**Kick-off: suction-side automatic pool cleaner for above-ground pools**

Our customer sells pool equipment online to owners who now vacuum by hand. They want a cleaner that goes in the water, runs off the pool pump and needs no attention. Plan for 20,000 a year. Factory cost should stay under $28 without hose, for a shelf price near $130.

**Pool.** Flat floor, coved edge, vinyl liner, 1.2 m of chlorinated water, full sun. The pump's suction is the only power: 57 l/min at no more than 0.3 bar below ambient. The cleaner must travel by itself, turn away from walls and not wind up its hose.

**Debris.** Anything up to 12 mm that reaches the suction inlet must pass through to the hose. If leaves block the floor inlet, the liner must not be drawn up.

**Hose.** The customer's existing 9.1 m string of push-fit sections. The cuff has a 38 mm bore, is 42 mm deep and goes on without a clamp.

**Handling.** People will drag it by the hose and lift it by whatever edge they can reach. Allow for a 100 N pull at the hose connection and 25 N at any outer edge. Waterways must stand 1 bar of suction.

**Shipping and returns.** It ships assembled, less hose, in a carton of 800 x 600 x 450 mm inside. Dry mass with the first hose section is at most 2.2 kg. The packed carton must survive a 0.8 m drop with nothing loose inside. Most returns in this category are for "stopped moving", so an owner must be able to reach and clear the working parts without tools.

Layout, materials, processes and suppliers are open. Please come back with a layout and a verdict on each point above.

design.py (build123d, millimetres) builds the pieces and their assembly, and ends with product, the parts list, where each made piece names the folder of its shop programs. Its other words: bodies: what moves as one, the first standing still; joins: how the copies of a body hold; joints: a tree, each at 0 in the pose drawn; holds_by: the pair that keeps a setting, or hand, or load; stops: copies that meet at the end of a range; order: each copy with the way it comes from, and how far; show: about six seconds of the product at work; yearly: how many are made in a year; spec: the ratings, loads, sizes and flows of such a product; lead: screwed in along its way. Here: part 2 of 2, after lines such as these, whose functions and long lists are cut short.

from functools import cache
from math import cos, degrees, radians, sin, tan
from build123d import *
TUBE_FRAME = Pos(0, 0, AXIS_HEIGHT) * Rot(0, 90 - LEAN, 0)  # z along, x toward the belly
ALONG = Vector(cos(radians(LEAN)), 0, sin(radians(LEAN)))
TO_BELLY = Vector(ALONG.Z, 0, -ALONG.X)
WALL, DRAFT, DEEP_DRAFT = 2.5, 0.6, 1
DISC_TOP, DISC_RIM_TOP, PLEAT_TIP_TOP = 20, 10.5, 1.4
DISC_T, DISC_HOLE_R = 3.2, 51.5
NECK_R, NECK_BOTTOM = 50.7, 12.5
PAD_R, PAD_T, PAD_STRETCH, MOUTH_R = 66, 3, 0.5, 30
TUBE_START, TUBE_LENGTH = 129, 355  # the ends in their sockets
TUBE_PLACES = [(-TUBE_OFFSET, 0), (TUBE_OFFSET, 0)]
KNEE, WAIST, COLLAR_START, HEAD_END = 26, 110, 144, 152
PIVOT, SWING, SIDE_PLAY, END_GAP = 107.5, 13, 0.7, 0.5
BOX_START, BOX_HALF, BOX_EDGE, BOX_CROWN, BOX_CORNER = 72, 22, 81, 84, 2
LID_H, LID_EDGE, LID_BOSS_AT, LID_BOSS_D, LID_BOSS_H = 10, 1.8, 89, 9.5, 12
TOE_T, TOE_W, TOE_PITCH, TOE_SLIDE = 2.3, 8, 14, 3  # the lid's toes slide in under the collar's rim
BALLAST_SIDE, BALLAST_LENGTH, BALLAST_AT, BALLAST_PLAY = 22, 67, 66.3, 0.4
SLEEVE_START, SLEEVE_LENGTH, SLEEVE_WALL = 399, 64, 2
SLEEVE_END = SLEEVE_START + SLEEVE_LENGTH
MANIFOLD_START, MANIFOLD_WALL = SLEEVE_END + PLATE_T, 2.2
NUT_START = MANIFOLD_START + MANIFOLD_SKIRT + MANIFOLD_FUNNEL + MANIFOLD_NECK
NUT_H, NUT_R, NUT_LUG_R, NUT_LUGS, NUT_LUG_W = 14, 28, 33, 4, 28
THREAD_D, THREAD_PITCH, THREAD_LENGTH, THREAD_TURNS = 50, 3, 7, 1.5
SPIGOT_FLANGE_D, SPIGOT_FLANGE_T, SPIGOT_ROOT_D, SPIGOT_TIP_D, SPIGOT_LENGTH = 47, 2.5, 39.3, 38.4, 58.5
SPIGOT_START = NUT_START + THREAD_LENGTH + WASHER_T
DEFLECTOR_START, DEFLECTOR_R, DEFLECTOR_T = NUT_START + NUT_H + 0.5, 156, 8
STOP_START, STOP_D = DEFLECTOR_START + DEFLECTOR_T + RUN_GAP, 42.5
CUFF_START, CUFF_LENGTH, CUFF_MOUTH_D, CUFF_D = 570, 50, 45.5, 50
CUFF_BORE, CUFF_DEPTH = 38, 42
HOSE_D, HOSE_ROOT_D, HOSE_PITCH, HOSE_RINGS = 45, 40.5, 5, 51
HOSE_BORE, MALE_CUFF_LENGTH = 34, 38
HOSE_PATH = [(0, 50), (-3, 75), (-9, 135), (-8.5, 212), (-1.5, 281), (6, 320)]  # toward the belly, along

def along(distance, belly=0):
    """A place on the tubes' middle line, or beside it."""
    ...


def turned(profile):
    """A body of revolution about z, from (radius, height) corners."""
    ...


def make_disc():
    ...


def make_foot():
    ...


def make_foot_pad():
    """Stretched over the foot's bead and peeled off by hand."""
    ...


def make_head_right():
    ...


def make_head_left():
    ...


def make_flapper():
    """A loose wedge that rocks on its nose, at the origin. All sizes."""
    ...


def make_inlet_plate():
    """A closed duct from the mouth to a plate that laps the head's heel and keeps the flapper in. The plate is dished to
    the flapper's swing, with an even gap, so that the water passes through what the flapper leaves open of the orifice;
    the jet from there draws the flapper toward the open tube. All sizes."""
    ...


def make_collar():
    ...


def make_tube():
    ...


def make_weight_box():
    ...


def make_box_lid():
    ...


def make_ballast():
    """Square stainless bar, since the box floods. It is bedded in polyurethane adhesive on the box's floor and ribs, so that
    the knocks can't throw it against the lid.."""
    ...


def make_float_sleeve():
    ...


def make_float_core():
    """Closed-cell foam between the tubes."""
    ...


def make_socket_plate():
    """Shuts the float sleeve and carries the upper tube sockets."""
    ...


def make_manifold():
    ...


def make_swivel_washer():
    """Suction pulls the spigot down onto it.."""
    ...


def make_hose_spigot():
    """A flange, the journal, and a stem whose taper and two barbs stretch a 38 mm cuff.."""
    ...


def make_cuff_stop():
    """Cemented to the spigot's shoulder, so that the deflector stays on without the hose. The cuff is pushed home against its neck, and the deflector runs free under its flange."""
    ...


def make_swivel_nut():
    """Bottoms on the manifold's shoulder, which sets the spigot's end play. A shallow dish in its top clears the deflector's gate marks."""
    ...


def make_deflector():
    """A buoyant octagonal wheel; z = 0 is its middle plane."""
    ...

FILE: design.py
# ================================================================ Bought pieces
@cache
def make_hose():
    """Corrugated leader hose: a female cuff at the origin, a male cuff for the next section at its far end."""
    path = Edge.make_spline([Vector(x, 0, z) for x, z in HOSE_PATH])
    ribbed = HOSE_RINGS * HOSE_PITCH

    def ring(distance, diameter):
        share = min(distance, ribbed) / path.length
        plane = Plane(origin=path @ share, x_dir=(0, 1, 0), z_dir=path % share).offset(max(distance - ribbed, 0))
        return Face(Wire.make_circle(diameter / 2, plane))

    def flat_ring(z, diameter):
        return Face(Wire.make_circle(diameter / 2, Plane(origin=(0, 0, z), x_dir=(0, 1, 0), z_dir=(0, 0, 1))))

    rib = [(k / 8, HOSE_ROOT_D + (HOSE_D - HOSE_ROOT_D) * sin(radians(22.5 * k)) ** 2) for k in range(1, 9)]
    outside = [flat_ring(z, d) for z, d in ((0, CUFF_MOUTH_D - 1.5), (0.8, CUFF_MOUTH_D), (CUFF_LENGTH / 2, CUFF_D - 1), (CUFF_LENGTH - 3.2, CUFF_D),
                                            (CUFF_LENGTH - 2, CUFF_D - 2), (CUFF_LENGTH - 1.9, HOSE_ROOT_D))]
    outside += [ring((k + share) * HOSE_PITCH, d) for k in range(HOSE_RINGS) for share, d in rib]
    outside += [ring(ribbed + z, d) for z, d in ((1, HOSE_D), (5, HOSE_D), (6, SPIGOT_ROOT_D), (6 + MALE_CUFF_LENGTH, SPIGOT_TIP_D))]
    inside = [flat_ring(z, CUFF_BORE + lead) for z, lead in ((0, 1), (1, 0), (CUFF_DEPTH, 0))]
    inside += [flat_ring(CUFF_DEPTH + 2, HOSE_BORE), *[ring(k * HOSE_PITCH, HOSE_BORE) for k in range(3, HOSE_RINGS + 1, 3)], ring(ribbed + 6 + MALE_CUFF_LENGTH, HOSE_BORE)]
    with BuildPart() as hose:
        loft(outside, ruled=True)
        loft(inside, ruled=True, mode=Mode.SUBTRACT)
    return hose.part


@cache
def make_screw(d, length):
    """Pan-head thread-forming screw, stainless, with a cross recess."""
    head, high = 1.9 * d, 0.83 * d
    with BuildPart() as screw:
        add(turned([(0, -length), (0.1 * d, -length), (d / 2, 0.8 * d - length), (d / 2, 0), (head / 2, 0), (head / 2, 0.58 * high), (0.34 * head, high), (0, high)]))
        with Locations([Pos(0, 0, high) * Rot(0, 0, turn) for turn in (0, 90)]):
            Box(d, 0.22 * d, high, mode=Mode.SUBTRACT)
    return screw.part


FLAPPER_PLACE = along(PIVOT) * Rot(0, 90 - SWING / 2, 0)  # at rest on the lower seat

if __name__ == "__main__":
    assembly = Compound(children=[
        Location() * make_head_right(),  # Head right-1
        Location() * make_head_left(),  # Head left-1
        Location() * make_foot(),  # Foot-1
        Location() * make_disc(),  # Disc-1
        Location() * make_foot_pad(),  # Foot pad-1
        Location() * make_inlet_plate(),  # Inlet plate-1
        FLAPPER_PLACE * make_flapper(),  # Flapper-1
        along(COLLAR_START) * make_collar(),  # Collar-1
        TUBE_FRAME * make_weight_box(),  # Weight box-1
        along(BOX_START + WALL, BALLAST_AT) * make_ballast(),  # Ballast-1
        TUBE_FRAME * make_box_lid(),  # Box lid-1
        along(COLLAR_START + WALL, LID_BOSS_AT) * make_screw(2.9, 13),  # Lid screw-1
        *[along(TUBE_START, belly) * make_tube() for belly, _ in TUBE_PLACES],  # Tube
        along(SLEEVE_START) * make_float_sleeve(),  # Float sleeve-1
        along(SLEEVE_START) * make_float_core(),  # Float core-1
        along(SLEEVE_END) * make_socket_plate(),  # Socket plate-1
        along(MANIFOLD_START) * make_manifold(),  # Manifold-1
        along(NUT_START + THREAD_LENGTH) * make_swivel_washer(),  # Swivel washer-1
        along(SPIGOT_START) * make_hose_spigot(),  # Hose spigot-1
        along(NUT_START) * make_swivel_nut(),  # Swivel nut-1
        along(DEFLECTOR_START + DEFLECTOR_T / 2) * make_deflector(),  # Deflector-1
        along(STOP_START) * make_cuff_stop(),  # Cuff stop-1
        along(CUFF_START) * make_hose(),  # Hose-1
    ])

WHITE, BLUE, BLACK = "#e2e3df plastic", "#0a4bb0 plastic", "#2b2724 plastic"
UP, DOWN, UP_TUBES, DOWN_TUBES = [0, 0, 1], [0, 0, -1], list(ALONG), list(-ALONG)


def point(distance, belly=0):
    return [round(v, 3) for v in along(distance, belly).position]


def made(folder, material, finish):
    return {"folder": folder, "material": material, "finish": finish}


def moulded_thread(male, start):
    return [{"male": male, "d": THREAD_D, "pitch": THREAD_PITCH, "from": [0, 0, start], "to": [0, 0, start + THREAD_LENGTH]}]


# The pool pump's suction is the only supply: there are no motors, cables or boards. Of its 57 l/min, two thirds come under the disc and
# through the pad's channels, at 1.2 m/s; the side ports only relieve. The 0.9 kPa that the channels take hold the pad down with 10 N.
# At about 0.2 bar the water runs at 4 m/s past the flapper's end and at 1.5 m/s in the open tube. The jet draws the flapper across,
# about 15 times a second; each time it shuts a tube, the 0.22 kg of water in it give the body a knock of 0.3 N s or more along the tubes.
# With every hollow flooded the cleaner weighs 2.6 N, which the foam and the ballast bring within 20 mm of the foot's axis; the pad reaches to 64.
# It stands upright under water; out of it, it leans over on its soft disc.
product = {
    "name": "Twin-tube suction pool cleaner",
    "yearly": 20000,
    "pieces": {
        "Head right": made("head_right", "ASA", WHITE),
        "Head left": made("head_left", "ASA", WHITE),
        "Foot": made("foot", "ASA", WHITE),
        "Disc": made("disc", "TPU", BLUE),  # 80 Shore A
        "Foot pad": made("foot_pad", "TPU", BLACK),  # 85 Shore A
        "Inlet plate": made("inlet_plate", "ASA", BLACK),
        "Flapper": made("flapper", "TPU", BLUE),
        "Collar": made("collar", "ASA", BLUE),
        "Weight box": made("weight_box", "ASA", WHITE),
        "Box lid": made("box_lid", "ASA", WHITE),
        "Ballast": made("ballast", "stainless steel 316", "stainless steel"),
        "Tube": made("tube", "PVC", WHITE),
        "Float sleeve": made("float_sleeve", "ASA", BLUE),
        "Float core": made("float_core", "foam", "white plastic"),
        "Socket plate": made("socket_plate", "ASA", WHITE),
        "Manifold": {**made("manifold", "ASA", WHITE), "threads": moulded_thread(True, NUT_START - MANIFOLD_START)},
        "Swivel washer": made("swivel_washer", "polyethylene (UHMW-PE)", "white plastic"),
        "Hose spigot": made("hose_spigot", "ASA", WHITE),
        "Swivel nut": {**made("swivel_nut", "PP", WHITE), "threads": moulded_thread(False, 0)},  # UV-stabilised
        "Deflector": made("deflector", "PP", WHITE),  # UV-stabilised
        "Cuff stop": made("cuff_stop", "ASA", WHITE),
        "Hose": {"bought": "corrugated pool cleaner hose, 38 mm, leader section with push cuffs", "material": "TPE", "finish": "#d9dbd5 plastic", "grams": 75},
        "Lid screw": {"bought": "TAPPING 2.9x13", "material": "stainless steel 316", "finish": "stainless steel"},
    },
    "bodies": {
        "disc": ["Disc-1"],
        "body": [*[f"{name}-1" for name in ("Head right", "Head left", "Foot", "Foot pad", "Inlet plate", "Collar", "Weight box", "Ballast", "Box lid", "Lid screw",
                                            "Float sleeve", "Float core", "Socket plate", "Manifold", "Swivel washer", "Swivel nut")],
                 "Tube-1", "Tube-2"],
        "flapper": ["Flapper-1"],
        "swivel": ["Hose spigot-1", "Cuff stop-1", "Hose-1"],
        "deflector": ["Deflector-1"],
    },
    # Every glued joint between plastics is solvent cemented.
    "joins": [
        ["Head right-1", "Head left-1", "glue"],
        *[[half, other, "glue"] for half in ("Head right-1", "Head left-1") for other in ("Foot-1", "Collar-1", "Weight box-1", "Tube-1", "Tube-2")],
        *[[tube, other, "glue"] for tube in ("Tube-1", "Tube-2") for other in ("Collar-1", "Float sleeve-1", "Socket plate-1")],
        ["Socket plate-1", "Float sleeve-1", "glue"],
        ["Socket plate-1", "Manifold-1", "glue"],
        ["Ballast-1", "Weight box-1", "glue"],
        ["Cuff stop-1", "Hose spigot-1", "glue"],
        ["Foot pad-1", "Foot-1", "snap"],
        ["Swivel nut-1", "Manifold-1", "snap"],  # screwed on, and locked by a detent in its thread that a hand can undo
        ["Hose-1", "Hose spigot-1", "press"],
    ],
    "joints": [
        {"name": "heading", "type": "hinge", "on": "disc", "moves": "body", "at": [0, 0, DISC_TOP - DISC_T / 2], "axis": UP},
        # The flapper has no pin: the flow holds its round nose in the recess
        {"name": "flapper", "type": "hinge", "on": "body", "moves": "flapper", "at": point(PIVOT), "axis": [0, 1, 0], "range": [0, SWING], "holds_by": "load"},
        {"name": "swivel", "type": "hinge", "on": "body", "moves": "swivel", "at": point(NUT_START + NUT_H), "axis": UP_TUBES, "holds_by": "load"},
        {"name": "deflector", "type": "hinge", "on": "swivel", "moves": "deflector", "at": point(DEFLECTOR_START + DEFLECTOR_T / 2), "axis": UP_TUBES},
    ],
    "stops": [{"joint": "flapper", "at": at, "between": ["Flapper-1", "Head right-1"]} for at in (0, SWING)],  # and the left half alike
    "order": [
        {"put": ["Head right-1"]},
        {"put": ["Head left-1"], "from": [0, 1, 0], "travel": 30},
        {"put": ["Foot-1"], "from": DOWN, "travel": 30},
        {"put": ["Tube-1", "Tube-2"], "from": UP_TUBES, "travel": 40},
        {"put": ["Collar-1"], "from": UP_TUBES, "travel": TUBE_LENGTH},
        {"put": ["Flapper-1"], "from": DOWN_TUBES, "travel": 190},
        {"put": ["Inlet plate-1"], "from": DOWN, "travel": 90},
        {"put": ["Disc-1"], "from": DOWN, "travel": 30},
        {"put": ["Foot pad-1"], "from": DOWN, "travel": 30},
        {"put": ["Weight box-1"], "from": list(TO_BELLY), "travel": 20},
        {"put": ["Ballast-1"], "from": UP_TUBES, "travel": 110},
        {"put": ["Box lid-1"], "path": [list(TO_BELLY * TOE_SLIDE), list(ALONG * 40)]},
        {"put": ["Lid screw-1"], "from": UP_TUBES, "travel": 40},
        {"put": ["Float sleeve-1"], "from": UP_TUBES, "travel": 100},
        {"put": ["Float core-1"], "from": UP_TUBES, "travel": 100},
        {"put": ["Socket plate-1"], "from": UP_TUBES, "travel": 40},
        {"put": ["Manifold-1"], "from": UP_TUBES, "travel": 40},
        {"put": ["Swivel washer-1"], "from": UP_TUBES, "travel": 20},
        {"put": ["Hose spigot-1"], "from": UP_TUBES, "travel": 20},
        {"put": ["Swivel nut-1"], "path": [list(ALONG * 8), list(ALONG * 70)], "lead": THREAD_PITCH, "at": point(NUT_START)},
        {"put": ["Deflector-1"], "from": UP_TUBES, "travel": 70},
        {"put": ["Cuff stop-1"], "from": UP_TUBES, "travel": 60},
        {"put": ["Hose-1"], "from": UP_TUBES, "travel": 50},
    ],
    "show": [{"move": {"flapper": SWING * (k % 2), "heading": round(45 * sin(radians(18 * k))), "swivel": round(-100 * sin(radians(18 * k))),
                       "deflector": 27 * k}, "seconds": 0.3, "steady": True} for k in range(1, 21)],
    "spec": {
        "grams": 1875,  # an estimate: 1.8 kg for the cleaner, and the leader hose
        # The pump draws 57 l/min from the floor outside the pad to the hose, through the upper tube or the lower one.
        "flows": [{"of": "water", "bar": 0.3, "in": [PAD_R + 4, 0, NECK_BOTTOM / 2], "out": point(CUFF_START + CUFF_LENGTH), "open": {"flapper": seat}, "bore": 12}
                  for seat in (0, SWING)],
        # The flooded cleaner lifted by the deflector's rim, a tug at the hose, the ballast thrown against its lid, and the water hammer.
        "loads": [*[{"on": "Deflector-1", "newtons": 25, "way": way, "at": point(DEFLECTOR_START + DEFLECTOR_T / 2, -DEFLECTOR_R)}
                    for way in (list(-TO_BELLY), UP_TUBES)],
                  {"on": "Hose spigot-1", "newtons": 100, "way": UP_TUBES},
                  {"on": "Box lid-1", "newtons": 30, "way": UP_TUBES, "at": point(COLLAR_START + LID_H, BALLAST_AT)},
                  *[{"in": copy, "bar": 1} for copy in ("Head right-1", "Head left-1", "Tube-1", "Tube-2")]],  # suction, not pressure
    },
}
